**Hand-over after the visit: solar-powered high-altitude flying wing**

The customer is an integrator that sells mobile coverage from the stratosphere to network operators in the tropics. It fits each aircraft with radios for one operator's region, and wants three aircraft a year.

**Flight**
- Take off from a runway and reach 20 km within 12 hours.
- Hold 20 km by day. At night it may sink, but not below 15 km. Design for an equinox night of 12 hours.
- Keep station in a steady wind of 20 m/s, day and night.
- Gusts and landings of 2 g, with touchdown at 1 m/s. A wheel may also see half its parked load sideways.
- Air down to -70 °C, and rain near the ground.

**Payload: up to 75 kg in all**
- Two radios, each 280 mm wide, 340 mm long, 260 mm high and 35 kg. Each has four M6 threads underneath on a 240 mm square, draws 750 W, and takes 85 l/s of cooling air from below.
- One gateway antenna of 3 kg with a 400 mm flange, 200 mm deep. It needs a clear view downward.
- The integrator must be able to change a radio on the apron without taking the aircraft apart.

**Size and mass**
- Take-off mass up to 1,300 kg.
- The hangar door is 90 m wide.
- For the road, no section longer than 23 m or wider than 3 m.

**Safety**
- One stop command from the ground must leave motors and power system dead, in full sun too. The ground crew must be able to do the same by hand on the apron.

The maker is a light-aircraft builder with machining, casting, forging, moulding, printing, woodworking, sheet-metal, welding and electronics suppliers. It has no filament winding or autoclave.

**Design reasoning**

## What a night at altitude asks for

I design to 1,150 kg, or 11.3 kN. A span of 78 m and a chord of 2.44 m give 190 m², so the wing carries 59 Pa.

- **Level flight:** I estimate 36 N and 12 N m for each of ten propellers. At 20 km and 1,160 rpm that is 12 × 121.5 = 1.46 kW each. At 80 % efficiency the speed is 0.8 × 1,460 / 36 = 32 m/s.
- **Night:** the wing glides down to 16.5 km, where 14 kW should hold it: 14 × 12 = 168 kWh.
- **Battery:** sixteen modules of 101 V and 115 Ah hold 186 kWh and weigh 432 kg.
- **Sun:** 132 full strips of 390 W and 8 short ones of 240 W give 53 kW.

## Where to hang half a tonne

Batteries and payload weigh 507 kg, and their place decides the spar. The two rejected layouts count only these masses, with even lift. The chosen one counts everything.

| Choice | Option | Result |
|---|---|---|
| Heavy load | One central pod | 2.49 kN × 19.5 m = 49 kN m at 1 g; no thin tube bears it |
| | Two pods at mid-wing | 12 kN m at 1 g, 24 at 2 g; still too much |
| | **Four pods, at ±9.3 and ±27.8 m** | About 9.4 kN m in a 2 g gust (estimate) |
| Skin | 1 mm plywood | 280 m² × 0.6 kg/m² = 168 kg |
| | **0.05 mm film** | 280 m² × 0.07 kg/m² = 20 kg |
| Drive | Small motor and reducer | Adds gears that must run day and night at -70 °C |
| | **Direct drive** | Two ball bearings; 4.6 kg of active motor |
| Panel joint | Welded flanges | 7075 tube does not take fusion welding well |
| | **Inner sleeve and one pin** | Carries bending over 430 mm of overlap |

## A spar that comes apart

The spar is 203.2 mm tube in 7075-T6. Wound carbon would be lighter, but we cannot make it. Aircraft ask for 1.5 times the load, or 14.1 kN m, and a 1.2 mm wall should buckle at 13.5 kN m. The wall is therefore 1.4 mm: 9.4 kN m / 44,500 mm³ = 211 MPa, with buckling near 19 kN m. At the 400 MPa I count on, it bears 17.8 kN m. A 2 g landing bends the spar over an outer pod with about 11.6 kN m. If the aircraft comes out at 1,297 kg, that grows to 11.6 × 1.13 = 13.1 kN m, and 1.4 mm would bear only 17.8 / 13.1 = 1.36 times as much. There I use 1.6 mm on both sides of the joint: 11.6 kN m / 50,700 mm³ = 229 MPa. Buckling and yield lie close together in both walls, so I count on 400 MPa, or 20.3 kN m.

Four pinned joints divide the wing into five panels. The bow of flight is built into the steel splices as kinks of 1.5 to 7.5 degrees. The splice at an outer pod sees 11.6 kN m / 42,000 mm³ = 276 MPa. At 1,297 kg and 1.5 times the load that is 276 × 1.13 × 1.5 = 468 MPa, and the kink bends the thin wall locally on top of it. This has to be worked out before release; it decides whether the sleeve needs a thicker wall or a ring at the weld. Foam wedges close the gaps between panels.

Plywood ribs stand every 562 mm, one solar strip apart.

## Ten slow propellers

Each motor is rated at 24 N m, twice the need in level flight. That gives about 84 N of thrust and a climb of 0.35 m/s from the runway. Its driver takes 25 A at most, or 2.5 kW at 101 V, so full torque is not available at full speed.

The bearings are 6004. From 20 to -70 °C an aluminium bore of 42 mm would shrink about 0.045 mm more than the bearing and grip it. Stainless liners bored to 42.05 mm let the rear bearing slide.

A 54 mm pylon slides over a 50.8 mm lug on the spar, and one cross pin holds it. With 16 kg at 1.5 m ahead of the spar, a 2 g load gives 322 N m / 2,960 mm³ = 109 MPa in the pylon at the lug's mouth.

## Pitch without a tail

Sixty-four elevators set pitch. Unequal thrust turns the aircraft, and dihedral steadies roll. At 45 Pa of dynamic pressure over a whole elevator, the hinge moment is 45 × 0.21 × 0.094 = 0.9 N m. Each has its own servo, good for 1.1 N m steady and 3.2 peak. Servo arm and horn are both 40 mm, so torque passes one to one.

## Standing on four pods

Each pod has two wheels in line under a keel. The battery fills the bay between the posts, so no diagonal fits and the keel works as a beam. I allow the front wheel a third of the pod's 5.6 kN at 2 g: 1.9 kN × 1.05 m / 27,200 mm³ = 73 MPa with a 2.1 mm wall. With 1.5 mm it would be 101 MPa, close to the yield of welded 6061.

The posts form a V that points near the tyres' footprint, so a side load pulls one and pushes the other. Four shoulder screws hold the pod to a welded box on the spar.

Half the rear wheel's 2.5 kN sideways puts 1.25 × 480 / 400 = 1.5 kN on the rear screws, 65 mm below the box's sloping webs. The box's side plates alone would bend there with 1.5 kN × 65 mm / (2 × 300 mm³) = 163 MPa, which welded 6061 does not bear. An apron under each web therefore takes this load in its own plane. It stands 18 mm from the screws, so a plate only twists: 1.5 kN × 18 mm / 560 mm³ = 48 MPa.

The left side has a hatch with a clear opening 775 mm long. The radio slides out through it. So does the battery, but only with the pod off the wing, since its long tie rods must first be drawn out upward. A loose pod would tip off its two wheels, so the aircraft needs a cradle, which is not in the model yet. Foam 20 mm thick and heating mats are to keep cells and avionics warm; whether 80 W under the cells and 40 W in the hood are enough at -70 °C has to be worked out.

## Pieces for three aircraft a year

Three a year rules out injection moulds and casting dies. I use stock sections, flat cutting and simple forms. The rear spars and tracker brackets each need an extrusion die.

| Pieces | Material | Process and what it asks |
|---|---|---|
| Spar tubes | 7075-T6 | Sawn; constant section |
| Pod frame, lugs, pylons | 6061-T6 | Sawn and drilled; closed struts are vented for welding |
| Splices | 42CrMo4 | Laser, rolled, seam-welded; pinned ones are ground |
| Hanger boxes; forks | 6061-T6; 7075-T6 | Laser; cuffs rolled |
| Straps, battery trays | 5052-H32 | Laser, rolled or folded |
| Rear spars, tracker and string brackets | 6063-T6 | Sawn from extrusions |
| Ribs, formers, decks, floors | Plywood | Laser; flat |
| Wing skin | PET | Laser; upper sheets formed warm |
| Leading edges, elevator cores | Foam | Lengths of profile |
| Fillers, tip caps | Foam | Routed |
| Pod shells, nacelles | ASA | Vacuum-formed; open shapes |
| Hinges, horns, spinners, ducts | PA12 | Powder-printed |
| Motor housings, mounts, bells | 6061-T6 | Turned, housings also milled |
| Shafts, bearing liners | Stainless 420 | Turned |
| Hubs, blade roots | 7075-T6 | Milled, turned |
| Blades | Spruce | Routed from both sides |

Bought: solar strips, battery modules, motors, bearings, servos, wheels, contactors, power units, radios, probes, antennas and plugs.

## Power, signals and the stop line

Thirteen tracker boards feed a bus of 84 to 118 V. One 15 mm trunk runs ahead of the spar and the servo chain behind it. At a panel joint, the outer trunk's end drops into the pod and plugs in there.

Opening the battery contactors alone would leave the sun driving the bus. Their auxiliary contacts therefore feed a run line, which also holds the solar contactors closed and enables the motor drivers. Taking out the pods' arming keys, or the stop command, drops them all. The cells stay live in the sun, and a whole string of 12 × 7.1 = 85 V at work would show about 100 V off load. A second contactor in the middle of each, on the same run line, parts it into halves of six strips at most. That leaves about 50 V, and so keeps every part of the string under 60 V d.c. This contactor sits on a short length of the tracker bracket's extrusion.

## From jig to runway

1. Slide the ribs, and a hanger box where a pod hangs, onto each spar length; bond them and the straps in a jig.
2. Fit servos, boards and cables while the wing is open.
3. Add rear spar, leading edge and elevators, then film and solar strips.
4. Join the lengths from the centre outward and pin the panels.
5. Pin on the pods from the cradle, plug them in and close the hatches.
6. Plug in each propulsion unit, slide it on and pin it.

To change a radio, take out the arming keys, then undo eight hatch screws, four M6 screws from below, the signal plug and the power plug. A power lead wired into the radio would have to be opened up on the apron. Two of the M6 screws lie beyond the keel and are reached under it.

## Check against the brief

| Target | Verdict |
|---|---|
| 20 km by day, above 15 km for a 12 h night | Not met yet; 16.5 km, 168 of 186 kWh at 1,150 kg, but 192 at 1,297 kg |
| 20 km within 12 h | To be tested; estimate 10 h at 1,150 kg; at 1,297 kg the climb is slower and must be worked out anew |
| 20 m/s wind | To be tested; 32 m/s by day, about 24 at 16.5 km |
| 2 g gust and landing | To be tested; even at 1,297 kg the spar should bear 17.8 / (9.4 × 1.13) = 1.7 times the gust and 20.3 / (11.6 × 1.13) = 1.55 times the landing, and 1.5 is needed; the landing's moment is an estimate, and must be worked out along with the splices' kinks |
| Touchdown at 1 m/s | To be tested; rear tyre sinks about 46 mm |
| Half wheel load sideways | To be tested; 69 MPa in a post, and 48 MPa in a hanger plate beside its apron |
| -70 °C, rain | To be tested |
| 75 kg payload | Met; 37.5 kg a pod gives 12 MPa in the bearers at 2 g, and welded 6061 yields at about 105 |
| 85 l/s of cooling air | To be tested; 6.2 m/s in the duct |
| Antenna view | Met; it hangs under the middle, almost 9 m from the nearest pod |
| Radio change | To be tested; signal and power both unplug behind the hatch |
| 1,300 kg | To be tested; 1,150 kg planned, 1,297 kg possible |
| 90 m door | Met; 78 m |
| Road sections 23 × 3 m | Met; 20.1 × 2.44 m, pods and propulsion units off |
| Stop in full sun | To be tested; motors and bus go dead; the cells cannot, but their strings part into halves of about 100 / 2 = 50 V, under 60 V d.c.; battery leads keep up to 118 V as far as the contactors under the hoods. The buyer must still say whether this counts as dead |

Weak spots, of which all but the first stay open:
- At 1,150 kg the night leaves a tenth of the battery. Longer nights or a lower sun are beyond this wing.
- Metal and plywood are heavy; the sum of the pieces may reach 1,297 kg. At 1.13^1.5 = 1.20 times the flight power, the night takes (14 + 2) × 12 = 192 kWh, more than the battery holds, and day and night together 370 + (2 + 3) × 12 = 430 kWh, more than the 400 the sun gives: weight must come off. Which pieces can lose the 1,297 - 1,150 = 147 kg has to be worked out.
- 32 m/s at 20 km needs a lift coefficient of 1.3, which leaves little before the stall. A tunnel test must find that margin; more of it means more speed, and so more power.
- The propulsion unit's first mode lies near 190 rpm and is crossed at every start and stop. How far the unit swings there, and how fast the driver must run through it, has to be worked out.
- Half the wheel load sideways during a 2 g landing would double the load in the posts, and is not covered: at 2 × 69 = 138 MPa welded 6061 yields. I have to ask the buyer whether the two can coincide; if so, the posts need a thicker wall.

The lighter pieces are not in the model yet. They, the stall margin and the other open points hold up its release.

design.py (build123d, millimetres) builds the pieces and their assembly, and ends with product, the parts list, where each made piece names the folder of its shop programs. Its other words: bodies: what moves as one, the first standing still; joins: how the copies of a body hold; joints: a tree, each at 0 in the pose drawn; loops: pins that close a linkage; cables: drawn only; order: each copy with the way it comes from, and how far; show: about six seconds of the product at work; yearly: how many are made in a year; spec: the ratings, loads, sizes and flows of such a product; drives: what moves each axis; tools: tool points with their payload; balances: it walks, flies, swims or balances. Part 1 of 4:

FILE: design.py
"""Solar stratospheric flying wing: five panels, four pods, ten propellers, 64 elevators."""
import functools
import math
from collections import defaultdict

from build123d import *


# ---- Wing section: x along the span, y aft from the leading edge, z up from the chord line
CHORD = 2440
# Corners (y, z, radius) of the reflexed 12 % airfoil, from the trailing edge over the top and back
AIRFOIL = [(CHORD, 2, 0), (2040, 42, 5000), (965, 221, 3700), (379, 207, 1400), (70, 97, 280), (0, 22, 50),
           (0, -29, 42), (93, -65, 340), (321, -84, 2000), (CHORD, -2, 0)]
BAY = 562  # one rib pitch, one solar strip
MODULE = 2 * BAY  # one elevator, one sheet of film
BOND, SEAM, SLIDE = 0.1, 0.25, 0.2  # glue lines: usual, at the trimmed edges of formed shells, and round what slides over or into a tube
FILM = 0.05
# Each sheet of film laps the leading edge in a rebate, and its neighbour beyond a rib. Every second sheet lies a step
# lower, and ribs, rear spar and rebate lie SKIN inside the airfoil
FILM_LAP, FILM_STEP, SKIN = 25, 0.06, 0.2
NOSE_T, NOSE_END = 6.35, 450  # leading-edge shell
RIBBON_Y, RIBBON_SLOT = 454, (60, 4)  # the strips' ribbons go in behind it
SOLAR_W, SOLAR_T, SOLAR_FROM = 514, 0.4, 150
CELL_ROW, ROW_GAP, ROWS, SHORT_ROWS = 158, 8, 13, 8
CAP_ROWS = [(0, 1, 0), (14, 0.975, 3), (27, 0.92, 10), (38, 0.82, 22), (46, 0.68, 40)]  # out, share of height, set-back

# The spar lengths from the centre outward: bays, slope, gap before it, end with the fixed trailing edge, and the
# rib beside which a pylon hangs. The bow of flight is built into the splices, since pieces are rigid
CENTRE_BAYS, LONG_BAYS, TIP_BAYS = 12, 11, 9
SPLICE_GAP, TIP_GAP, JOINT_GAP = 12, 18, 40
LENGTHS = [(LONG_BAYS, 1.5, SPLICE_GAP, "pod", None), (LONG_BAYS, 4, JOINT_GAP, "joint", 8),
           (LONG_BAYS, 5.5, SPLICE_GAP, "inner", 7), (LONG_BAYS, 7, SPLICE_GAP, "pod", 6),
           (LONG_BAYS, 14.5, JOINT_GAP, "joint", 5), (TIP_BAYS, 18, TIP_GAP, "tip", 4)]
BOW_KINK, INNER_KINK, OUTER_KINK, TIP_KINK = (LENGTHS[k][1] - LENGTHS[k - 1][1] for k in (2, 1, 4, 5))
HEAVY_LENGTHS = (3, 4)  # those that meet at an outer pod
PYLON_PAST_RIB, POD_FROM_END = 80, BAY / 2
BLADE_ANGLES = {1: [-41, -93, -45, -35, 24], -1: [95, 150, 165, 60, 120]}

# ---- Wing structure. Ribs, splices and hangers are bonded in a jig, which sets their places and the incidence
SPAR_Y, SPAR_Z, SPAR_D, SPAR_WALL, HEAVY_WALL = 690, 70, 203.2, 1.4, 1.6
# Each sleeve is rolled to the measured size of its own tubes, and its seam is dressed flush
SPLICE_D, SPLICE_SEAM, SLEEVE_T = SPAR_D - 2 * (SPAR_WALL + SLIDE), 0.2, 1.9
PINNED_T, PINNED_L, BONDED_T, BONDED_L = 1.37, 450, 0.91, 225
OUTER_SPLICE_D, LEAD_IN, SLEEVE_STEP = SPAR_D - 2 * (HEAVY_WALL + SLIDE), 30, BONDED_L + 5
PIN_FROM_END, PIN_D, PIN_L, PIN_HOLE = 200, 12, 230, 12.03
BUSH_W, BUSH_H, BUSH_POCKET, NUT_SLOT = 38.1, 16, 5.3, 16.2
RIB_T, END_RIB_T, RIB_CAP, RIB_BAR = 3, 6, 20, 12
NOSE_TRUSS, MAIN_TRUSS = [120, 260, 400, 575], [805, 1000, 1200, 1390, 1570, 1730, 1880]
NOSE_STRUTS = {0: 16, 2: 40}  # widths of the nose's diagonals that the lift pushes on, from the front
BUS_AT, BUS_HOLE, SERVO_BUS_AT, SERVO_BUS_HOLE = (400, 105), 46, (1960, 17), 16
REAR_FROM, REAR_Y, REAR_T, AERIAL_HOLE = 2205, 2230, 1, 8
FILLER_HOLE = 224
EDGE_L, AERIAL_Y, AERIAL_WELL = BAY - 2, 2320, 12

# ---- Elevators
HINGE_Y, ELEVATOR_TRAVEL = 2252, 25
CORE_L, END_T = 1106, 1.52
CORE_SPAR_D, CORE_SPAR_WALL, CORE_SPAR_L = 15.875, 0.5, CORE_L - 2
CORE_BORE = CORE_SPAR_D + 2 * SLIDE
HINGE_PIN, HINGE_PLAY, EAR_T, FOOT_T = 6, 0.35, 6, 6
HINGE_SCREW_AT, HINGE_PEG_AT, HINGE_HOLE, HINGE_PEG, HINGE_PILOT = 30, 12, 2.5, 2.3, 1.7  # places from the nearest rib
EAR_AT = BAY - CORE_L / 2 - END_T - HINGE_PLAY
SERVO_Y, SERVO_Z, LEVER = 2095, 11, 40
SERVO_L, SERVO_W, SERVO_EARS, SERVO_EAR_T, SERVO_UP, SERVO_DOWN, SERVO_AXIS = 40.4, 20, 54.5, 2.5, 10, 26.7, 10.1
SERVO_HOLES = [(-34.85, -5), (14.65, 5)]  # standard servo, 49.5 x 10; two of its four holes are used
ARM_FROM, ARM_TO, DOUBLER_T, SCREW_PILOT = 12.6, 16.6, 6, 2.3
PUSHROD_T, PUSHROD_W, PUSHROD_EYE, PIVOT_D = 4.76, 6, 12, 4

# ---- Propulsion unit: z forward from the back of the motor housing
# Level flight takes 36 N and 12 N m of each: at 310 rpm near the ground, at 1160 rpm at 20 km. At the rated 24 N m each gives
# 84 N; the wing then climbs at 0.35 m/s from the runway, and is at 20 km in 10 h. The blades are balanced in pairs,
# and their pitch is set on the ground by protractor; the hub then clamps each with 180 N m, against 46 N m of twist
PROP_R, BLADE_Z, SET_PITCH = 1085, 145, 33
BLADE_ROWS = [(95, 48, 42, 52, 0), (185, 108, 36, 50, 0.17), (275, 166, 31, 46, 0.28), (365, 208, 26, 40, 0.34),
              (455, 232, 22, 35, 0.35), (545, 238, 19, 30, 0.35), (635, 230, 17, 27, 0.34), (725, 211, 15, 24, 0.32),
              (815, 182, 13, 21, 0.29), (905, 144, 11, 19, 0.25), (995, 94, 9, 18, 0.19), (PROP_R, 26, 6, 17, 0.1)]
SPINNER_R, SPINNER_FROM, SPINNER_TIP, SPINNER_WALL = 140, 95, 425, 1.6
NACELLE_R, NACELLE_TAIL_R, NACELLE_L, NACELLE_BULGE = 139, 48, 1100, 320  # inside; an arc at the front, then a cone
NACELLE_T, NACELLE_HOLE, FORMER_W, FORMER_STATIONS = 1, 3.4, 12, (-160, -920)
MOTOR_AHEAD, LUG_DROP = 1525, 62  # ahead of the spar, and below the wing's underside
FIN_D, FIN_L, FINS, FIN_T, FIN_ROOT_R, FIN_FOOT = 250, 54, 28, 3, 7.5, 0.5
# Inside the unit
STRAP_W, STRAP_T, STRAP_END = 76, 3.04, 40
# Telescoping tubes. The unit's first mode, at 190 rpm, lies under the slowest flight speed, and is passed only at start and stop
LUG_D, LUG_WALL, PYLON_D, PYLON_WALL = 50.8, 2.4, 53.975, 1.4
LUG_SLEEVE_D, LUG_SLEEVE_L, LUG_SLEEVE_HOLE = 10, 50, 10.1  # guides the pin past the lead, and lets it clamp the pylon
LUG_SOCKET_L, LUG_SOCKET_RIM, SLACK_R, SLACK_PITCH, SLACK_TURNS = 20, 2, 19, 90, 9
LUG_AFT, LUG_L, PYLON_FROM, PYLON_PIN_AT, PYLON_PIN_HOLE, DROP_AT = 125, 600, 170, 260, 6.2, 215
HOUSING_D, HOUSING_L, BACK_T, BOSS_D, BOSS_L, BOSS_HOLE, SCREW_PCD = 188, 79, 4, 56, 12, 34, 179
FINS_FROM = HOUSING_L - FIN_L  # the nacelle covers the housing up to here
STATOR_D, STATOR_SEAT, STACK, WINDING, GAP_D, ROTOR_D, ROTOR_BORE, STATOR_Z = 170, 170.05, 50, 7.5, 134, 132.8, 116, 17
WINDING_ROOM, LEAD_HOLE, LEAD_R = 166, 14, 74
BEARING_BORE, BEARING_D, BEARING_W, WAVE_H = 20, 42, 12, 2  # ball bearing 6004
# The shaft and the bearings' liners are steel, as bearings and magnet ring are, so that the fits hold at -70 C
LINER_BORE, LINER_D, LINER_PRESS, LINER_L = 42.05, 48, 0.04, 13  # the bore is drawn free; the press and the cold close it
REAR_BEARING_Z, BELL_T, BELL_SPIGOT, SHOULDER_D = BACK_T - BEARING_W + 1, 4, 3, 26
BELL_ANGLES, MOUNT_ANGLES = range(0, 360, 60), range(45, 360, 90)
DRUM_HOLES, DRUM_HOLE_D, DRUM_HOLE_R, DISC_T = 6, 25, 38, 4
NOSE_D, HUB_Z, SHAFT_END, CROSS_Z = 18, 101, 125, 112
HUB_L, HUB_W, HUB_NECK, HUB_STEP, CAP_TOP, CLAMP_GAP, HUB_CORNER = 124, 56, 44, 123, 173, 0.5, 8
POCKET_L, POCKET_W, POCKET_DEEP, POCKET_CORNER = 44, 48, 19, 5
HUB_SCREWS = [(x, y) for x in (-42, 42) for y in (-21.5, 21.5)]
SEAT_DEEP, SEAT_WALL, SEAT_PLAY, WEB_H, WEB_ANGLE = 8, 2, 0.25, 24, 50
LIMITER_D, LIMITER_L = 10, 4
ROOT_D, COLLAR_D, COLLAR_L, STUB_D, STUB_L, SOCKET_D = 30, 36, 8, 19.9, 100, 20
SPACER_L, FLANGE_D, FLANGE_T, SPIGOT_D, SPIGOT_L, SPIGOT_BORE = 50, 188, 4, 50.9, 40, 42
RIM_D, RIM_W, RIM_H = 160, 8, 4
BOARD_T, BOARD_HOLE, DRIVER_D, PHASE_SOCKET, HALL_SOCKET = 1.6, 3.2, RIM_D, (60, 0), (46, 44)
DRIVER_SCREW_R = (RIM_D - RIM_W) / 2
DRIVER_PAD_SIZE, DRIVER_PAD_X, BRIDGE_X, BRIDGE_PITCH = (28, 80), 38, 36, 26  # the pad leads the bridges' heat into the motor mount
TRACKER_SIZE, TRACKER_PAST_RIB, TRACKER_STAND = (230, 130), 330, 9
TRACKER_SCREWS = [(x, y) for x in (-110, 0, 110) for y in (-60, 60)]
RAIL_W, SADDLE_T, GAP_PAD_W, GAP_PAD_T = 8, 1.8, 36, 1.6  # the bracket leads the board's 70 W at noon into the spar
TRUNK_SOCKET, ARRAY_SOCKET, MOTOR_SOCKET, SERVO_SOCKET, COIL_SOCKET = (25, -47), (90, 48), (92, -30), (-92, -48), (110, 24)  # on the board
CONTACTOR_X, CONTACTOR_SIZE, CONTACTOR_PITCH, CONTACTOR_EARS, CONTACTOR_EAR_T = 145, (30, 36, 48), 42, 54, 6
STRING_AT = (425, 135)  # where the solar strings' ribbons pass the ribs
PARTING_AT, RUN_AT = (470, 145), (475, -35)  # where the ribbon and the coil lead of the contactor in a string's middle pass them
TRUNK_D, RIBBON, JUMPER_L = 15, 0.4, 80
PLUGS = {"Bus": (32, 12, 40, 70), "Motor": (28, 12, 36, 55), "Signal": (12, 8.5, 20, 46)}  # thread, its length, body, its length

# ---- Pod: from the wing's underside below the spar. Rows: z, nose, tail, half thickness, all inside the shell
POD_ROWS = [(-7, -640, 1480, 195), (-220, -800, 1460, 213), (-430, -955, 1420, 225), (-640, -1110, 1360, 229),
            (-850, -1265, 1260, 225), (-1000, -1375, 1150, 211), (-1120, -1463, 1020, 186), (-1210, -1529, 885, 153),
            (-1284, -1583, 750, 110)]
POD_RUN_OUT = [(40, -605, 1482, 190), (-1310, -1602, 697, 91)]
POD_FULLNESS = 0.36  # rounds the trailing edge for the hot sheet
POD_TAPER, SHELL_T, PANEL_T, PLY_T = 0.45, 1, 0.7, 4
# On the pod's left side
HATCH_FROM, HATCH_TO, HATCH_LAP, HATCH_GAP, HATCH_ROWS = -595, 180, 32, 0.15, (-130, -480, -830, -1180)
SCREW_PAD_D, SCREW_PAD_T, PROBE_AT, PROBE_STEM, PROBE_SUNK = 20, 9, (-800, -640), 12, 25
# Inside the pod
KEEL_W, KEEL_H, POST_W, CROSS_W, BRACE_W, BRACE_H, FRAME_WALL = 101.6, 101.6, 25.4, 31.75, 38.1, 19.05, 1.5
KEEL_WALL = 2.1  # the battery's bay has no diagonal, so the keel carries the front wheel as a beam
POST_Y, POST_FOOT, POST_HEAD, VENT_D, VENT_AT = 200, 36, 124, 3, 100
POD_PIN_Z, POD_PIN_D, POD_PIN_L, POD_PIN_HOLE, ACCESS_D = -55, 10, 16, 10.5, 25
CROSS_L, HEAD_PLUG_W, HEAD_PLUG_L, HEAD_PLUG_BORE, HEAD_PLUG_SINK = 278, 28.575, 30, 10.05, 10.1
HANGER_GAP, HANGER_T, HANGER_HALF, HANGER_LOW, HANGER_KNEE, HANGER_R, HANGER_BEVEL = 280, 4.76, 228, -85, 15, 120, (12, 3)
CUFF_L, CUFF_T, HANGER_WEB_FOOT, HANGER_WEB_HOLE, HANGER_WEB_HOLE_AT = 320, 1.9, (-218, 10), 130, 100
APRON_H, APRON_NOTCH = 80, (60, 40)
CUFF_D = SPAR_D + 2 * (SLIDE + CUFF_T)
KEEL_TOP, KEEL_FROM, KEEL_TO, BRACE_FOOT = -964.6, -1320, 350, -1150
# The tyres are the springs: the rear one sinks 22 mm under the parked 2.5 kN, and 46 mm in a touchdown at 1 m/s
WHEELS = {"Front": (-1250, 200, 50), "Rear": (280, 260, 85)}  # y, diameter, width
WHEEL_PROUD, FORK_T = {"Front": 60, "Rear": 80}, {"Front": 4.76, "Rear": 6.35}
AXLE_HOLE, FORK_HOLE, FORK_PITCH, FLOOR_TO = 12.2, 8.4, 90, 140
BEARER_L, TIE_Y, PAYLOAD_Y, PAYLOAD_PITCH, PAYLOAD_SIZE = 330, 85, -420, 240, (280, 340, 260)
PAYLOAD_FEET, HEAD_WAY, SOCKET_WAY = 120, 12, 18  # screw heads and nuts pass through a tube's lower wall and seat on the upper one
# The payload's blower draws 85 l/s through the floor and up between its fins; the air leaves by the pod's open tail
DUCT_SIZE, DUCT_T, DUCT_FLANGE, COOLER_SLOTS, COOLER_PITCH, COOLER_FIN = (80, 172), 1.6, 12, 23, 7.5, 1.5
DUCT_X, PAYLOAD_PLUG_X = KEEL_W / 2 + BOND + DUCT_T + DUCT_SIZE[0] / 2, -55
CRUSH_D, CRUSH_HOLE = 15.875, 16  # sleeves through which the frame's screws clamp
CELLS, CELL_GAP, LAGGING, HEATER_T, TERMINAL_HOLE = (140, 145, 590), 10, 20, 1.5, 100
TRAY_T, TRAY_R, TRAY_H, TRAY_SIZE = 1.52, 2, 40, (338, 348)
HOOD_H, HOOD_WAY_X, HOOD_WAY_D, HOOD_HEATER_SIZE, HOOD_HEATER_Y = 80, 70, 15, (96, 48), 122  # keeps the avionics above 0 C
FLIGHT_SIZE, FLIGHT_HOLES, FLIGHT_AT, STANDOFF_L = (80, 120), (70, 110), (104, -70), 10
POWER_SIZE, POWER_AT, RADIO_SIZE, RADIO_AT = (90, 240, 70), (-99, 0), (80, 110, 35), (104, 90)
POWER_SOCKETS = [("Bus", -60), ("Bus", 60), ("Signal", 0)]  # along the unit's top: both trunks and the aerial
FLIGHT_SOCKETS = {"power unit": (-30, 0), "radio": (0, 52), "aerial": (8, -52), "air data": (-20, -52)}
DECK_WINDOW_W = 300
DOME_D, DOME_H, DOME_Y, DOME_HOLE_AT = 360, 200, -50, (90, -150)
DOME_FLANGE_D, DOME_FLANGE_T, DOME_PITCH, DOME_HANGER_T, DOME_HANGER_W, DOME_TAP, DOME_DRILL = 400, 3, (260, 276), 7.94, 14, 11, 15


def sin(degrees):
    return math.sin(math.radians(degrees))


def cos(degrees):
    return math.cos(math.radians(degrees))


def tan(degrees):
    return math.tan(math.radians(degrees))


def height(y, first, second):
    """z at y on the airfoil's straight between two corners."""
    (y0, z0, _), (y1, z1, _) = AIRFOIL[first], AIRFOIL[second]
    return z0 + (z1 - z0) * (y - y0) / (y1 - y0)


BELLY_SLOPE = math.degrees(math.atan(height(1, -2, -1) - height(0, -2, -1)))
TAIL_SLOPE = math.degrees(math.atan(height(1, 0, 1) - height(0, 0, 1)))
BELLY_DROP = (SPAR_Z - height(SPAR_Y, -2, -1)) * cos(BELLY_SLOPE)  # from the spar's axis to the underside
HINGE_Z = (height(HINGE_Y, 0, 1) + height(HINGE_Y, -2, -1)) / 2
PUSHROD_L = math.hypot(HINGE_Y - SERVO_Y, HINGE_Z - SERVO_Z)
PIVOT_X = RIB_T / 2 + ARM_TO  # from an elevator's middle to the faces of servo arm and horn
PYLON_L = MOTOR_AHEAD - SPACER_L - FLANGE_T - PYLON_FROM
KEEL_Z, POD_BOTTOM = KEEL_TOP - KEEL_H / 2, POD_ROWS[-1][0] - PLY_T
POST_TOP = POD_PIN_Z - CROSS_W / 2
POST_LEAN = math.degrees(math.atan2(POST_HEAD - POST_FOOT, POST_TOP - KEEL_TOP))
POST_L = (POST_TOP - KEEL_TOP) / cos(POST_LEAN)
BRACE_ANGLE = math.degrees(math.atan2(POD_PIN_Z - KEEL_TOP, -POST_Y - CROSS_W / 2 - BRACE_FOOT))
BRACE_L = (POD_PIN_Z - KEEL_TOP) / sin(BRACE_ANGLE)
BOX_X, BOX_Y = (2 * size + CELL_GAP + 2 * LAGGING for size in CELLS[:2])
BOX_WALL_H = CELLS[2] + HEATER_T
TRAY_Z = KEEL_TOP + POST_W
LID_Z = TRAY_Z + 2 * (TRAY_T + LAGGING) + BOX_WALL_H
LOW, START = (Align.CENTER, Align.CENTER, Align.MIN), (Align.MIN, Align.CENTER)


def on_belly(y):
    """Distance along the underside from below the spar to the chord station y."""
    return (y - SPAR_Y) * cos(BELLY_SLOPE) + (height(y, -2, -1) - SPAR_Z) * sin(BELLY_SLOPE)


def axle_z(wheel):
    return POD_BOTTOM - WHEEL_PROUD[wheel] + WHEELS[wheel][1] / 2


def corners(size):
    return [(i * size[0] / 2, j * size[1] / 2) for i in (-1, 1) for j in (-1, 1)]


def polar(radius, angles):
    return [(radius * cos(a), radius * sin(a)) for a in angles]


def unit_screws(size, at=(0, 0)):
    """The two tapped holes under a boxed unit."""
    return [(at[0], at[1] + side * (size[1] / 2 - 20)) for side in (-1, 1)]


# ---------------------------------------------------------------- Outlines
@functools.cache
def airfoil(inset=0.0):
    """The airfoil as a face of straights and arcs, drawn in by inset."""
    points = [Vector(y, z) for y, z, _ in AIRFOIL]
    ways = [(b - a).normalized() for a, b in zip(points, points[1:])]
    inward = [Vector(-way.Y, way.X) * inset for way in ways]
    short = 25 * max(inset, 0)  # an inner outline closes ahead of the trailing edge
    first = last = points[0] + inward[0] + ways[0] * short
    edges = []
    for k in range(1, len(points) - 1):
        reach = AIRFOIL[k][2] * tan(ways[k - 1].get_angle(ways[k]) / 2)
        start, end = points[k] - ways[k - 1] * reach + inward[k - 1], points[k] + ways[k] * reach + inward[k]
        edges += [Edge.make_line(last, start), Edge.make_tangent_arc(start, ways[k - 1], end)]
        last = end
    end = points[-1] + inward[-1] - ways[-1] * short
    return Face(Wire([*edges, Edge.make_line(last, end), Edge.make_line(end, first)]))


def between(y0, y1, z0=-300):
    """All of the section plane from y0 to y1, above z0."""
    return Face(Wire.make_polygon([(y0, z0), (y1, z0), (y1, 300), (y0, 300)]))


def layer(outer, inner, y0, y1, z0=-300):
    """The band between two insets of the airfoil, from y0 to y1."""
    with BuildSketch() as band:
        add(airfoil(outer))
        add(airfoil(inner), mode=Mode.SUBTRACT)
        add(between(y0, y1, z0), mode=Mode.INTERSECT)
    return band.sketch


def drop_shape(angle, length, half, taper):
    """A point of a streamlined section with its nose at angle 0: (from the middle toward the nose, across)."""
    return length / 2 * cos(angle), half * sin(angle) * (1 + taper * cos(angle)) / math.sqrt(1 + 0.9 * taper**2)


def pod_side(row, out=0.0):
    """One side of the pod's waterline at a row, nose to tail, standing out from the shell's inner face."""
    z, nose, tail, half = row
    angles, points = range(0, 181, 10), []
    stretch = lambda angle: 1 + POD_FULLNESS * sin(angle) ** 2 * sin(angle / 2) ** 8
    rake = 1 + (POD_ROWS[0][2] - tail) / 700  # where the tail runs under, the wall is longer in plan
    for angle in angles:
        here, before, after = (Vector(*drop_shape(a, (tail - nose) * stretch(a), half, POD_TAPER)) for a in (angle, angle - 0.1, angle + 0.1))
        way = (after - before).normalized()
        points.append(Vector(here.Y - way.X * out, (nose + tail) / 2 - here.X - way.Y * out * (rake if angle > 90 else 1), z))
    ends = [Vector(half * math.radians(1) * (side + POD_TAPER), 0, 0) for side in (1, -1)]
    return Edge.make_spline(points, ends, parameters=list(angles), scale=False)


def pod_plan(row, out):
    """Half of the pod's waterline as a face in the XY plane."""
    side = pod_side((0, *row[1:]), out)
    return Face(Wire([side, Edge.make_line(side @ 1, side @ 0)]))


def nacelle_line(out=0.0):
    """(radius, z) from the motor back to the tail, standing out from the inner face."""
    slope = (NACELLE_R - NACELLE_TAIL_R) / (NACELLE_L - 0.45 * NACELLE_BULGE)
    knee = (NACELLE_TAIL_R + out + slope * (NACELLE_L - NACELLE_BULGE), -NACELLE_BULGE)
    cone = Edge.make_line((NACELLE_TAIL_R + out, -NACELLE_L), knee)
    return Wire([Edge.make_tangent_arc(knee, cone % 1, (NACELLE_R + out, 0)), cone])


def revolved(profile):
    """A turned body about Z from its (radius, z) corners."""
    with BuildPart() as body:
        with BuildSketch(Plane.XZ):
            Polygon(*profile, align=None)
        revolve(axis=Axis.Z)
    return body.part


def bored(places, d, z0, z1, plane=Plane.XY):
    """Round bars from z0 to z1 at places on a plane, to be taken out of a piece."""
    return [Solid.make_cylinder(d / 2, z1 - z0, Plane(plane.from_local_coords((x, y, z0)), z_dir=plane.z_dir)) for x, y in places]


def tube(d, wall, length, holes=(), hole_d=0):
    """A round tube along X with cross holes along Z."""
    with BuildPart() as piece:
        with BuildSketch(Plane.YZ):
            Circle(d / 2)
            Circle(d / 2 - wall, mode=Mode.SUBTRACT)
        extrude(amount=length)
        if holes:
            add(bored([(x, 0) for x in holes], hole_d, -d, d), mode=Mode.SUBTRACT)
    return piece.part


def box_tube(w, h, start, end, wall=FRAME_WALL):
    """A frame tube along X, w wide in y and h high in z."""
    with BuildPart() as piece:
        with BuildSketch(Plane.YZ.offset(start)):
            Rectangle(w, h)
            Rectangle(w - 2 * wall, h - 2 * wall, mode=Mode.SUBTRACT)
        extrude(amount=end - start)
    return piece.part


# ---------------------------------------------------------------- Wing structure
def make_spar(bays=LONG_BAYS / 2, holes=(), wall=SPAR_WALL):
    """Two of these and a sleeve make one spar length, since tube is sawn to 6 m"""
    return tube(SPAR_D, wall, bays * BAY, holes, PIN_HOLE)


def make_centre_spar():
    return make_spar(CENTRE_BAYS / 2)


def make_tip_spar():
    return make_spar(TIP_BAYS)


def make_joint_spar():
    return make_spar(holes=[PIN_FROM_END])


def make_heavy_spar():
    return make_spar(wall=HEAVY_WALL)


def make_heavy_joint_spar():
    return make_spar(holes=[PIN_FROM_END], wall=HEAVY_WALL)


def make_splice(kink=BOW_KINK, wall=BONDED_T, length=BONDED_L, d=SPLICE_D, pinned=False):
    """Half of a splice: a sleeve, rolled to the spar's bore and mitred to half the kink, with its welded seam aft."""
    with BuildPart() as splice:
        with BuildSketch(Plane.YZ.offset(-d / 4)):
            Circle(d / 2)
            Circle(d / 2 - wall, mode=Mode.SUBTRACT)
            Rectangle(d, SPLICE_SEAM, align=START, mode=Mode.SUBTRACT)
        extrude(amount=length + d / 4)
        split(bisect_by=Plane((0, 0, 0), z_dir=(cos(kink / 2), 0, -sin(kink / 2))))
        if pinned:
            add(bored([(JOINT_GAP / 2 + PIN_FROM_END, 0)], PIN_HOLE, -SPAR_D, SPAR_D), mode=Mode.SUBTRACT)
    return splice.part


def make_spar_sleeve():
    return make_splice(0, SLEEVE_T, 2 * BONDED_L)


def make_stepped_sleeve():
    """Joins a heavy spar, at x = 0, to a plain one."""
    with BuildPart() as sleeve:
        add(make_splice(0, BONDED_T + HEAVY_WALL - SPAR_WALL, 2 * BONDED_L))
        add(tube(SPAR_D, (SPAR_D - OUTER_SPLICE_D) / 2, SLEEVE_STEP), mode=Mode.SUBTRACT)
    return sleeve.part


def make_inner_splice():
    return make_splice(INNER_KINK, PINNED_T, PINNED_L, pinned=True)


def make_outer_splice():
    return make_splice(OUTER_KINK, PINNED_T, PINNED_L, OUTER_SPLICE_D, True)


def make_tip_splice():
    return make_splice(TIP_KINK)


def make_splice_nose():
    """Bonded in the free end of a pinned splice; it leads the outer panel's spar on, and rounds it. The shoulder is z = 0."""
    rim, spigot, wall, deep = OUTER_SPLICE_D / 2 - SLIDE, OUTER_SPLICE_D / 2 - PINNED_T - BOND, 4, 12
    tip = rim - LEAD_IN / 3
    return revolved([(spigot - 1, -deep), (spigot, 3 - deep), (spigot, 0), (rim, 0), (tip, LEAD_IN), (tip - wall, LEAD_IN), (spigot - wall, 0), (spigot - wall, -deep)])


def make_pin_bush():
    """A saddle that doubles the spar's wall at the splice pin; above the spar, its slot keeps the nut from turning."""
    with BuildPart() as bush:
        with BuildSketch(Plane.YZ):
            with Locations((0, SPAR_D / 2 + BUSH_H)):
                Rectangle(BUSH_W, 2 * BUSH_H, align=(Align.CENTER, Align.MAX))
                Rectangle(NUT_SLOT, 2 * BUSH_POCKET, mode=Mode.SUBTRACT)
            Circle(SPAR_D / 2 + BOND, mode=Mode.SUBTRACT)
        extrude(amount=BUSH_W / 2, both=True)
        add(bored([(0, 0)], PIN_HOLE, 0, SPAR_D), mode=Mode.SUBTRACT)
    return bush.part


DOME_FEET, DOME_HANGER_SOLE = [DOME_Y + side * DOME_PITCH[1] / 2 for side in (-1, 1)], FILM_STEP + FILM


def make_dome_hanger():
    """A ring on the spar with two legs down to the film; X runs aft, and Y up from the wing's underside."""
    with BuildPart() as hanger:
        with BuildSketch():
            for y in DOME_FEET:
                with Locations((y, DOME_HANGER_SOLE)):
                    Rectangle(DOME_HANGER_W, 2 * DOME_HANGER_W, align=(Align.CENTER, Align.MIN))
                SlotCenterPoint((y / 2, (BELLY_DROP + 2 * DOME_HANGER_W) / 2), (0, BELLY_DROP), DOME_HANGER_W + 2)
            with Locations((0, BELLY_DROP)):
                Circle(SPAR_D / 2 + DOME_HANGER_W)
                Circle(SPAR_D / 2 + SLIDE, mode=Mode.SUBTRACT)
        extrude(amount=DOME_HANGER_T / 2, both=True)
        for d, deep in ((4, DOME_TAP), (3.3, DOME_DRILL)):  # M4
            add(bored([(y, 0) for y in DOME_FEET], d, -DOME_HANGER_SOLE - deep, 0, Plane.XZ), mode=Mode.SUBTRACT)
    return hanger.part


def rib_windows(stations, struts):
    """The triangles between the diagonals of a truss whose nodes lie at these stations."""
    nodes = []
    for k, y in enumerate(stations):
        span = (airfoil(RIB_CAP) & between(y - 0.5, y + 0.5)).bounding_box()
        nodes.append(Vector(y, span.max.Y + RIB_BAR / 2 if k % 2 else span.min.Y - RIB_BAR / 2))
    with BuildSketch() as windows:
        add(airfoil(RIB_CAP))
        add(between(stations[0], stations[-1]), mode=Mode.INTERSECT)
        for k, (a, b) in enumerate(zip(nodes, nodes[1:])):
            with Locations(Location((a + b) / 2, math.degrees(math.atan2((b - a).Y, (b - a).X)))):
                Rectangle((b - a).length + 2 * RIB_BAR, struts.get(k, RIB_BAR), mode=Mode.SUBTRACT)
    return windows.sketch


def servo_cutouts(screw_hole):
    with BuildSketch() as cutouts:
        with Locations((SERVO_AXIS - SERVO_L / 2, 0)):
            Rectangle(SERVO_L + 0.5, SERVO_W + 0.5)
        with Locations(*SERVO_HOLES):
            Circle(screw_hole / 2)
    return cutouts.sketch


def make_rib(thickness=RIB_T, nose_struts=NOSE_STRUTS):
    """A truss rib, flat in XY: X runs aft along the chord."""
    with BuildPart() as rib:
        with BuildSketch():
            add(airfoil(SKIN))
            add(layer(-1, NOSE_T + BOND / 2, -10, NOSE_END + BOND), mode=Mode.SUBTRACT)
            add(layer(-1, SKIN + REAR_T + BOND, REAR_FROM - 1, REAR_Y), mode=Mode.SUBTRACT)
            add(between(REAR_Y - REAR_T - BOND, CHORD + 10), mode=Mode.SUBTRACT)
            for truss, struts in ((NOSE_TRUSS, nose_struts), (MAIN_TRUSS, {})):
                add(rib_windows(truss, struts), mode=Mode.SUBTRACT)
            with Locations((SPAR_Y, SPAR_Z)):
                Circle(SPAR_D / 2 + SLIDE, mode=Mode.SUBTRACT)
            if thickness == RIB_T:
                with Locations(SERVO_BUS_AT):
                    Circle(SERVO_BUS_HOLE / 2, mode=Mode.SUBTRACT)
                add(Pos(SERVO_Y, SERVO_Z) * servo_cutouts(3.2), mode=Mode.SUBTRACT)
        extrude(amount=thickness)
    return rib.part


def make_end_rib():
    return make_rib(END_RIB_T, {})


FILM_FROM = NOSE_END - FILM_LAP


def make_leading_edge(bays=5):
    with BuildPart() as shell:
        with BuildSketch(Plane.YZ):
            add(layer(0, NOSE_T, -10, NOSE_END))
            add(layer(-1, SKIN, FILM_FROM - 1, NOSE_END + 1), mode=Mode.SUBTRACT)
        extrude(amount=bays * BAY)
    return shell.part


def make_long_leading_edge():
    return make_leading_edge(6)


def make_short_leading_edge():
    return make_leading_edge(4)


def aerial_holes(bays):
    return [BAY / 2, (bays - 0.5) * BAY] if bays == 6 else []


def hinge_holes(bays):
    """Two peg holes and a screw hole in every bay, so that one channel serves everywhere."""
    return [k * BAY + x for k in range(bays) for x in (HINGE_PEG_AT, HINGE_SCREW_AT, BAY - HINGE_PEG_AT)]


def make_rear_spar(bays=5):
    """A channel over the ribs' tails; it carries the film's rear edges and the elevator hinges."""
    with BuildPart() as spar:
        with BuildSketch(Plane.YZ):
            add(airfoil(SKIN))
            add(between(REAR_FROM, REAR_Y), mode=Mode.INTERSECT)
            add(airfoil(SKIN + REAR_T) & between(0, REAR_Y - REAR_T), mode=Mode.SUBTRACT)
        extrude(amount=bays * BAY)
        add(bored([(x, HINGE_Z) for x in hinge_holes(bays)], HINGE_HOLE, -CHORD, 0, Plane.XZ), mode=Mode.SUBTRACT)
        for x in aerial_holes(bays):
            add(bored([(x, HINGE_Z)], AERIAL_HOLE, -CHORD, 0, Plane.XZ), mode=Mode.SUBTRACT)
    return spar.part


def make_long_rear_spar():
    return make_rear_spar(6)


def make_short_rear_spar():
    return make_rear_spar(4)


def ribbon_slots(length):
    """One under each solar strip, whichever way the sheet laps."""
    return [-BAY / 2, BAY / 2] if length > BAY else [0]


def make_upper_film(length=MODULE + FILM_LAP):
    with BuildPart() as film:
        with BuildSketch(Plane.YZ):
            add(layer(0, FILM, FILM_FROM, REAR_Y, 0))
        extrude(amount=length / 2, both=True)
        with Locations(*[(x, RIBBON_Y) for x in ribbon_slots(length)]):
            Box(*RIBBON_SLOT, CHORD, mode=Mode.SUBTRACT)
    return film.part


def make_upper_bay_film():
    return make_upper_film(BAY)


def make_lower_film(length=MODULE, slots=(), holes=()):
    """Flat, so that it serves both ways when turned over; a sheet of two bays laps toward -x. Slots: x, y, width, length. Holes: x, y, d."""
    lap = FILM_LAP * (length == MODULE)
    if lap:
        slots = [*slots, (0, on_belly(SERVO_Y), 2 * PIVOT_X + 8, 50)]  # the servo arm's way out
    with BuildPart() as film:
        with BuildSketch():
            with Locations((-lap / 2, on_belly(FILM_FROM))):
                Rectangle(length + lap, on_belly(REAR_Y) - on_belly(FILM_FROM), align=(Align.CENTER, Align.MIN))
            for x, y, width, long in slots:
                with Locations((x, y)):
                    RectangleRounded(width, long, 2, mode=Mode.SUBTRACT)
            for x, y, d in holes:
                with Locations((x, y)):
                    Circle(d / 2, mode=Mode.SUBTRACT)
        extrude(amount=FILM / 2, both=True)
    return film.part


def make_pylon_film(x=PYLON_PAST_RIB - BAY):
    legs = [(x, side * (SPAR_D + STRAP_T) / 2, STRAP_W + 4, STRAP_T + 3) for side in (-1, 1)]
    return make_lower_film(slots=legs, holes=[(x, DROP_AT, 40)])


def make_inner_pylon_film():
    return make_pylon_film(PYLON_PAST_RIB)


def make_outer_pylon_film():
    return make_pylon_film(BAY - PYLON_PAST_RIB)


def make_dome_film():
    return make_lower_film(holes=[(DOME_HOLE_AT[0] - BAY, DOME_HOLE_AT[1], 20), *[(DOME_PITCH[0] / 2 - BAY, y, 5) for y in DOME_FEET]])


def make_lower_bay_film():
    return make_lower_film(BAY)


def make_joint_bay_film():
    return make_lower_film(BAY, holes=[(PIN_FROM_END - BAY / 2, 0, 40)])


def make_pod_bay_film():
    """Open over the pod, where the trunks' plugs are handed down."""
    return make_lower_film(BAY, [(0, 0, HANGER_GAP + 2 * HANGER_T + 6, 2 * HANGER_HALF + 6)])


def make_solar_strip(rows=ROWS):
    """Rows of thin cells in one laminate, as it lies on the wing."""
    with BuildPart() as strip:
        with BuildSketch(Plane.YZ):
            add(layer(-BOND - SOLAR_T, -BOND, SOLAR_FROM, SOLAR_FROM + rows * CELL_ROW, 0))
            for k in range(1, rows):
                y = SOLAR_FROM + k * CELL_ROW
                add(layer(-2, -BOND - SOLAR_T / 2, y - ROW_GAP / 2, y + ROW_GAP / 2, 0), mode=Mode.SUBTRACT)
        extrude(amount=SOLAR_W / 2, both=True)
    return strip.part


def make_short_solar_strip():
    return make_solar_strip(SHORT_ROWS)


def make_filler(kink=BOW_KINK, gap=SPLICE_GAP):
    """The wedge between two end ribs, flat in XY as a rib is; the trunk's plug passes its smaller hole."""
    thick = gap / 2 * (1 + 1 / cos(kink))
    with BuildPart() as filler:
        with BuildSketch():
            add(airfoil())
            for at, d in (((SPAR_Y, SPAR_Z), FILLER_HOLE), (BUS_AT, BUS_HOLE)):
                with Locations(at):
                    Circle(d / 2, mode=Mode.SUBTRACT)
        extrude(amount=3 * gap)
        split(bisect_by=Plane((0, SPAR_Z, thick), z_dir=(0, sin(kink), cos(kink))), keep=Keep.BOTTOM)
    return filler.part


def make_inner_filler():
    return make_filler(INNER_KINK, JOINT_GAP)


def make_outer_filler():
    return make_filler(OUTER_KINK, JOINT_GAP)


def make_tip_filler():
    return make_filler(TIP_KINK, TIP_GAP)


def cap_section(out, share, back):
    skin = [edge for edge in airfoil().outer_wire().order_edges() if edge.center().X < CHORD - 1]
    points = [edge @ (k / 3) for edge in skin for k in range(3 if edge.length > 30 else 1)] + [skin[-1] @ 1]
    run = [0]
    for a, b in zip(points, points[1:]):
        run.append(run[-1] + (b - a).length)
    points = [Vector(back + p.X * (CHORD - 1.5 * back) / CHORD, p.Y * share, out) for p in points]
    return Wire([Edge.make_spline(points, parameters=run), Edge.make_line(points[-1], points[0])])


def make_right_tip_cap():
    with BuildPart() as cap:
        add(Solid.make_loft([cap_section(*row) for row in CAP_ROWS]))
    return cap.part


def make_left_tip_cap():
    with BuildPart() as cap:
        add(mirror(make_right_tip_cap(), Plane.XZ, mode=Mode.PRIVATE))
    return cap.part


def make_fixed_edge():
    """The trailing edge of a bay that has no elevator; the aerial's lead goes in from above and out at the front."""
    with BuildPart() as edge:
        with BuildSketch(Plane.YZ):
            add(airfoil() & between(REAR_Y, CHORD + 1))
        extrude(amount=EDGE_L / 2, both=True)
        add(bored([(0, HINGE_Z)], AERIAL_HOLE, -AERIAL_Y, -REAR_Y, Plane.XZ), mode=Mode.SUBTRACT)
        add(bored([(0, AERIAL_Y)], AERIAL_WELL, -RIB_CAP, RIB_CAP), mode=Mode.SUBTRACT)
    return edge.part


# ---------------------------------------------------------------- Elevator: X aft from the hinge line, Y up
def elevator_section(bore):
    half = height(HINGE_Y, 0, 1) - HINGE_Z
    tail = [(CHORD - HINGE_Y, AIRFOIL[k][1] - HINGE_Z) for k in (-1, 0)]
    with BuildSketch() as section:
        with BuildLine():
            Polyline((0, -half), *tail, (0, half))
            ThreePointArc((0, half), (-half, 0), (0, -half))
        make_face()
        Circle(bore / 2, mode=Mode.SUBTRACT)
    return section.sketch


def make_elevator_core():
    with BuildPart() as core:
        extrude(elevator_section(CORE_BORE), amount=CORE_L / 2, both=True)
    return core.part


def make_elevator_spar():
    """Bonded in the core, on the hinge line; it carries the air load and the pushrod's force out to the hinges."""
    return tube(CORE_SPAR_D, CORE_SPAR_WALL, CORE_SPAR_L)


def make_elevator_end():
    with BuildPart() as end:
        extrude(elevator_section(HINGE_PIN + HINGE_PLAY), amount=END_T, dir=(0, 0, 1))
    return end.part


def make_hinge():
    """A foot that is pegged to the rear spar, an ear, and a pin that enters the elevator's end along +Z.
    An elevator's right hinge is bonded; its left one is screwed, so that the elevator comes off."""
    reach = HINGE_Y - REAR_Y
    with BuildPart() as hinge:
        with BuildSketch():
            Polygon((-reach, -13), (0, -7), (0, 7), (-reach, 13), align=None)
            Circle(7)
        extrude(amount=-EAR_T)
        with Locations((-reach, 0, -EAR_T)):
            Box(FOOT_T, 26, 36, align=(Align.MIN, Align.CENTER, Align.MIN))
        Cylinder(HINGE_PIN / 2, 8, align=LOW)
        chamfer(hinge.edges().filter_by(GeomType.CIRCLE).sort_by(Axis.Z)[-1], 0.6)
        add(bored([(0, HINGE_PEG_AT - EAR_AT)], HINGE_PEG, -reach - 2, -reach, Plane.YZ))
        add(bored([(0, HINGE_SCREW_AT - EAR_AT)], HINGE_PILOT, -reach, FOOT_T - reach, Plane.YZ), mode=Mode.SUBTRACT)
    return hinge.part


def make_horn():
    """Bonded under the elevator; its pivot face is z = 0."""
    under = [(y - HINGE_Y, height(y, -2, -1) - HINGE_Z) for y in (HINGE_Y + 2, HINGE_Y + 62)]
    with BuildPart() as horn:
        with BuildSketch(Plane.XY.offset(-EAR_T / 2)):
            Polygon(*[(x, y - 2) for x, y in under], *under[::-1], align=None)
        extrude(amount=18, both=True)
        with BuildSketch():
            Polygon((-6, -LEVER), (3, -LEVER - 5), (under[1][0] - 10, under[1][1] - 2), (under[0][0], under[0][1] - 1), align=None)
            with Locations((0, -LEVER)):
                Circle(6.5)
                Circle(1.25, mode=Mode.SUBTRACT)  # pilot for the thread-forming screw
        extrude(amount=-EAR_T)
    return horn.part


def make_pushrod():
    with BuildPart() as rod:
        with BuildSketch():
            Rectangle(PUSHROD_L, PUSHROD_W, align=START)
            with Locations((0, 0), (PUSHROD_L, 0)):
                Circle(PUSHROD_EYE / 2)
                Circle(PIVOT_D / 2 + 0.015, mode=Mode.SUBTRACT)
        extrude(amount=PUSHROD_T)
    return rod.part


def make_servo_doubler():
    with BuildPart() as doubler:
        with BuildSketch():
            with Locations((SERVO_AXIS - SERVO_L / 2, 0)):
                RectangleRounded(80, 40, 5)
            add(servo_cutouts(SCREW_PILOT), mode=Mode.SUBTRACT)
        extrude(amount=DOUBLER_T)
    return doubler.part


def make_servo_case():
    middle = SERVO_AXIS - SERVO_L / 2
    with BuildPart() as case:
        with Locations((middle, 0, -SERVO_DOWN)):
            Box(SERVO_L, SERVO_W, SERVO_UP + SERVO_DOWN, align=LOW)
        with Locations((middle, 0, 0)):
            Box(SERVO_EARS, SERVO_W, SERVO_EAR_T, align=LOW)
        add(bored([(x, side * y) for x, y in SERVO_HOLES for side in (-1, 1)], 3.2, 0, SERVO_EAR_T), mode=Mode.SUBTRACT)
        add(bored([(0, 0)], 13, SERVO_UP, ARM_FROM - 0.5))
        add(bored([(0, 0)], 6, SERVO_UP - 4, ARM_FROM), mode=Mode.SUBTRACT)
    return case.part


def make_servo_arm():
    with BuildPart() as arm:
        with BuildSketch(Plane.XY.offset(ARM_FROM)):
            SlotCenterPoint((0, -LEVER / 2), (0, 0), 10)
            with Locations((0, -LEVER)):
                Circle(1.5, mode=Mode.SUBTRACT)  # M3
        extrude(amount=ARM_TO - ARM_FROM)
        add(bored([(0, 0)], 5.9, SERVO_UP - 3.9, ARM_FROM))
    return arm.part


# ---------------------------------------------------------------- Propulsion unit
def make_strap():
    """Wrapped over the spar; its legs come out under the wing and hold the lug."""
    inner, leg = SPAR_D / 2 + BOND, BELLY_DROP + LUG_DROP + STRAP_END
    with BuildPart() as strap:
        with BuildSketch(Plane.YZ):
            for radius, mode in ((inner + STRAP_T, Mode.ADD), (inner, Mode.SUBTRACT)):
                Circle(radius, mode=mode)
                Rectangle(2 * radius, leg, align=(Align.CENTER, Align.MAX), mode=mode)
        extrude(amount=STRAP_W / 2, both=True)
        add(bored([(0, -BELLY_DROP - LUG_DROP)], LUG_D + 2 * SLIDE, -SPAR_D, SPAR_D, Plane.XZ), mode=Mode.SUBTRACT)
    return strap.part


def make_lug():
    return tube(LUG_D, LUG_WALL, LUG_L, [LUG_AFT + PYLON_PIN_AT], LUG_SLEEVE_HOLE)


def make_lug_sleeve():
    return ring(6.4, LUG_SLEEVE_D, -LUG_SLEEVE_L / 2, LUG_SLEEVE_L / 2)


def make_motor_socket():
    """Bonded in the lug's mouth, which is z = 0."""
    (thread, reach, _, _), barrel, rim = PLUGS["Motor"], LUG_D / 2 - LUG_WALL - BOND, LUG_D / 2 - 0.4
    return revolved([(0, -LUG_SOCKET_L), (barrel, -LUG_SOCKET_L), (barrel, 0), (rim, 0), (rim - 1.5, LUG_SOCKET_RIM), (thread / 2, LUG_SOCKET_RIM),
                     (thread / 2, -reach), (0, -reach)])


def make_pylon():
    return tube(PYLON_D, PYLON_WALL, PYLON_L, [PYLON_PIN_AT - PYLON_FROM], PYLON_PIN_HOLE)


DRIVER_SCREWS = polar(DRIVER_SCREW_R, MOUNT_ANGLES)


def make_motor_mount():
    """A flange with a spigot for the pylon and a rim for the driver board; its front face is z = 0."""
    bore, spigot, flange, rim, end = SPIGOT_BORE / 2, SPIGOT_D / 2, FLANGE_D / 2, RIM_D / 2, -FLANGE_T - SPIGOT_L
    with BuildPart() as mount:
        add(revolved([(bore, end), (spigot - 1, end), (spigot, end + 1), (spigot, -FLANGE_T), (flange, -FLANGE_T), (flange, 0),
                      (rim, 0), (rim, RIM_H), (rim - RIM_W, RIM_H), (rim - RIM_W, 0), (bore + 1, 0), (bore, -1)]))
        add(bored(polar(SCREW_PCD / 2, MOUNT_ANGLES), 4.5, -FLANGE_T, 0), mode=Mode.SUBTRACT)
        add(bored(DRIVER_SCREWS, 3, -FLANGE_T, RIM_H), mode=Mode.SUBTRACT)  # M3
    return mount.part


def fin_gap():
    """The air way between two fins, about +X."""
    half = 180 / FINS
    centre = HOUSING_D / 2 + FIN_ROOT_R + FIN_FOOT
    flank = [(reach * cos(half) + FIN_T / 2 * sin(half), reach * sin(half) - FIN_T / 2 * cos(half)) for reach in (centre + 12, FIN_D / 2 + 12)]
    with BuildSketch() as gap:
        Polygon((centre, -FIN_ROOT_R), *[(x, -y) for x, y in flank], *flank[::-1], (centre, FIN_ROOT_R), align=None)
        with Locations((centre, 0)):
            Circle(FIN_ROOT_R)
    return gap.sketch


HOUSING_BORE = [(STATOR_SEAT / 2 + 0.5, HOUSING_L), (STATOR_SEAT / 2, HOUSING_L - 0.5), (STATOR_SEAT / 2, STATOR_Z),
                (WINDING_ROOM / 2, STATOR_Z), (WINDING_ROOM / 2, BACK_T), (LINER_D / 2 + 0.5, BACK_T),
                (LINER_D / 2, BACK_T - 0.5), (LINER_D / 2, REAR_BEARING_Z - WAVE_H),
                (BOSS_HOLE / 2, REAR_BEARING_Z - WAVE_H), (BOSS_HOLE / 2, -BOSS_L)]
HOUSING_TAP, HOUSING_DRILL = 13, 17

def make_motor_housing():
    with BuildPart() as housing:
        add(revolved([*HOUSING_BORE, (BOSS_D / 2, -BOSS_L), (BOSS_D / 2, 0), (HOUSING_D / 2, 0), (HOUSING_D / 2, FINS_FROM),
                      (FIN_D / 2, FINS_FROM), (FIN_D / 2, HOUSING_L)]))
        with BuildSketch(Plane.XY.offset(FINS_FROM)):
            with PolarLocations(0, FINS, 180 / FINS):
                add(fin_gap())
        extrude(amount=FIN_L, mode=Mode.SUBTRACT)
        for angles, face, way in ((MOUNT_ANGLES, 0, 1), (BELL_ANGLES, HOUSING_L, -1)):  # M4
            for d, deep in ((4, HOUSING_TAP), (3.3, HOUSING_DRILL)):
                add(bored(polar(SCREW_PCD / 2, angles), d, *sorted((face, face + way * deep))), mode=Mode.SUBTRACT)
        add(bored([(LEAD_R, 0)], LEAD_HOLE, 0, BACK_T), mode=Mode.SUBTRACT)
    return housing.part


BELL_BORE = [(LINER_D / 2 + 0.5, -BELL_SPIGOT), (LINER_D / 2, 0.5 - BELL_SPIGOT), (LINER_D / 2, BEARING_W),
             (BOSS_HOLE / 2 + 1, BEARING_W), (BOSS_HOLE / 2 + 1, BELL_T + BOSS_L)]


def make_end_bell():
    """Closes the housing and carries the front bearing; the face that seats on the housing is z = 0."""
    spigot = STATOR_D / 2
    with BuildPart() as bell:
        add(revolved([*BELL_BORE, (BOSS_D / 2, BELL_T + BOSS_L), (BOSS_D / 2, BELL_T), (HOUSING_D / 2, BELL_T), (HOUSING_D / 2, 0),
                      (spigot, 0), (spigot, 0.5 - BELL_SPIGOT), (spigot - 0.5, -BELL_SPIGOT)]))
        add(bored(polar(SCREW_PCD / 2, BELL_ANGLES), 4.5, 0, BELL_T), mode=Mode.SUBTRACT)
    return bell.part


LINER_R = (LINER_D + LINER_PRESS) / 2
LINER_INSIDE = [(LINER_BORE / 2 + 0.5, LINER_L), (LINER_BORE / 2, LINER_L - 0.5), (LINER_BORE / 2, 0)]


def make_bearing_liner():
    """Pressed in to its end at z = 0; the rear bearing slides in it."""
    return revolved([*LINER_INSIDE, (LINER_R - 0.5, 0), (LINER_R, 0.5), (LINER_R, LINER_L)])


JOURNAL_R, DRUM_R, DRUM_FROM, DRUM_TO = BEARING_BORE / 2 + 0.005, ROTOR_BORE / 2 - 0.025, STATOR_Z - 2, STATOR_Z + STACK + 2
SHAFT_FRONT = [(NOSE_D / 2 - 1, SHAFT_END), (NOSE_D / 2 - 0.01, SHAFT_END - 1), (NOSE_D / 2 - 0.01, HUB_Z), (JOURNAL_R - 0.3, HUB_Z),
               (JOURNAL_R, HUB_Z - 0.3), (JOURNAL_R, HOUSING_L), (SHOULDER_D / 2, HOUSING_L), (SHOULDER_D / 2, DRUM_TO),
               (DRUM_R - 0.5, DRUM_TO), (DRUM_R, DRUM_TO - 0.5), (DRUM_R, DRUM_FROM), (DRUM_R + 1.5, DRUM_FROM), (DRUM_R + 1.5, DRUM_FROM - 3)]
SHAFT_REAR = [(JOURNAL_R - 0.5, REAR_BEARING_Z), (JOURNAL_R, REAR_BEARING_Z + 0.5), (JOURNAL_R, REAR_BEARING_Z + BEARING_W),
              (SHOULDER_D / 2, REAR_BEARING_Z + BEARING_W), (SHOULDER_D / 2, DRUM_FROM - 3)]


def make_rotor_shaft():
    """The magnet ring is bonded on two discs, against a shoulder."""
    with BuildPart() as shaft:
        add(revolved([(0, SHAFT_END), *SHAFT_FRONT, *SHAFT_REAR[::-1], (0, REAR_BEARING_Z)]))
        add(ring(SHOULDER_D, ROTOR_D, DRUM_FROM + DISC_T, DRUM_TO - DISC_T), mode=Mode.SUBTRACT)
        add(bored(polar(DRUM_HOLE_R, range(0, 360, 360 // DRUM_HOLES)), DRUM_HOLE_D, DRUM_FROM - 3, DRUM_TO), mode=Mode.SUBTRACT)
        add(bored([(0, CROSS_Z)], 6.1, -NOSE_D, NOSE_D, Plane.XZ), mode=Mode.SUBTRACT)
    return shaft.part


def hub_half(thickness, screw_hole):
    """Half of the split hub, below the blades' axis, which is X: a trough for the roots and a pocket for their collars."""
    with BuildPart() as half:
        with BuildSketch(Plane.XY.offset(-CLAMP_GAP)):
            RectangleRounded(HUB_L, HUB_W, HUB_CORNER)
        extrude(amount=CLAMP_GAP - thickness)
        Cylinder(ROOT_D / 2, HUB_L, rotation=(0, 90, 0), mode=Mode.SUBTRACT)
        with BuildSketch():
            RectangleRounded(POCKET_L, POCKET_W, POCKET_CORNER)
        extrude(amount=-POCKET_DEEP, mode=Mode.SUBTRACT)
        add(bored(HUB_SCREWS, screw_hole, -thickness, 0), mode=Mode.SUBTRACT)
    return half.part


def make_hub_base():
    with BuildPart() as base:
        add(hub_half(BLADE_Z - HUB_STEP, 6))  # M6
        with BuildSketch(Plane.XY.offset(HUB_STEP - BLADE_Z)):
            RectangleRounded(HUB_NECK + 8, HUB_NECK, HUB_CORNER)
        extrude(amount=HUB_Z - HUB_STEP)
        add(bored([(0, 0)], NOSE_D, HUB_Z - BLADE_Z, 0), mode=Mode.SUBTRACT)
        add(bored([(0, CROSS_Z - BLADE_Z)], 6.1, 0, HUB_NECK, Plane.XZ), mode=Mode.SUBTRACT)
        add(bored([(0, CROSS_Z - BLADE_Z)], 6, -HUB_NECK, 0, Plane.XZ), mode=Mode.SUBTRACT)  # M6, for the cross screw
    return base.part


def make_hub_cap():
    with BuildPart() as cap:
        add(hub_half(CAP_TOP - BLADE_Z, 6.6))
        add(bored([(0, 0)], 6, BLADE_Z - CAP_TOP, 0), mode=Mode.SUBTRACT)  # M6, for the spinner
    return cap.part


BUTT_R, COLLAR_R = BLADE_ROWS[0][0], POCKET_L / 2
ROOT_PROFILE = [(STUB_D / 2 - 1, BUTT_R + STUB_L), (STUB_D / 2, BUTT_R + STUB_L - 1), (STUB_D / 2, BUTT_R), (ROOT_D / 2, BUTT_R),
                (ROOT_D / 2, COLLAR_R), (COLLAR_D / 2, COLLAR_R), (COLLAR_D / 2, COLLAR_R - COLLAR_L)]


def make_blade_root():
    return revolved([(0, BUTT_R + STUB_L), *ROOT_PROFILE, (0, COLLAR_R - COLLAR_L)])


def blade_section(radius, chord, thick, pitch, taper):
    points = []
    for angle in range(-90, 270, 15):
        ahead, up = drop_shape(angle, chord, thick / 2, taper)
        ahead -= taper * chord / 5
        up += taper * thick * 0.6 * (sin(angle) ** 2 - 0.7)  # camber
        twist = pitch - SET_PITCH
        points.append((radius, ahead * cos(twist) - up * sin(twist), ahead * sin(twist) + up * cos(twist)))
    return Wire([Edge.make_spline(points, periodic=True, parameters=list(range(len(points) + 1)))])


def make_blade():
    """Along X, with the leading edge toward +Y."""
    with BuildPart() as blade:
        add(Solid.make_loft([blade_section(*row) for row in BLADE_ROWS]))
        add(bored([(0, 0)], SOCKET_D, BUTT_R - 1, BUTT_R + STUB_L + 2, Plane.YZ), mode=Mode.SUBTRACT)
    return blade.part
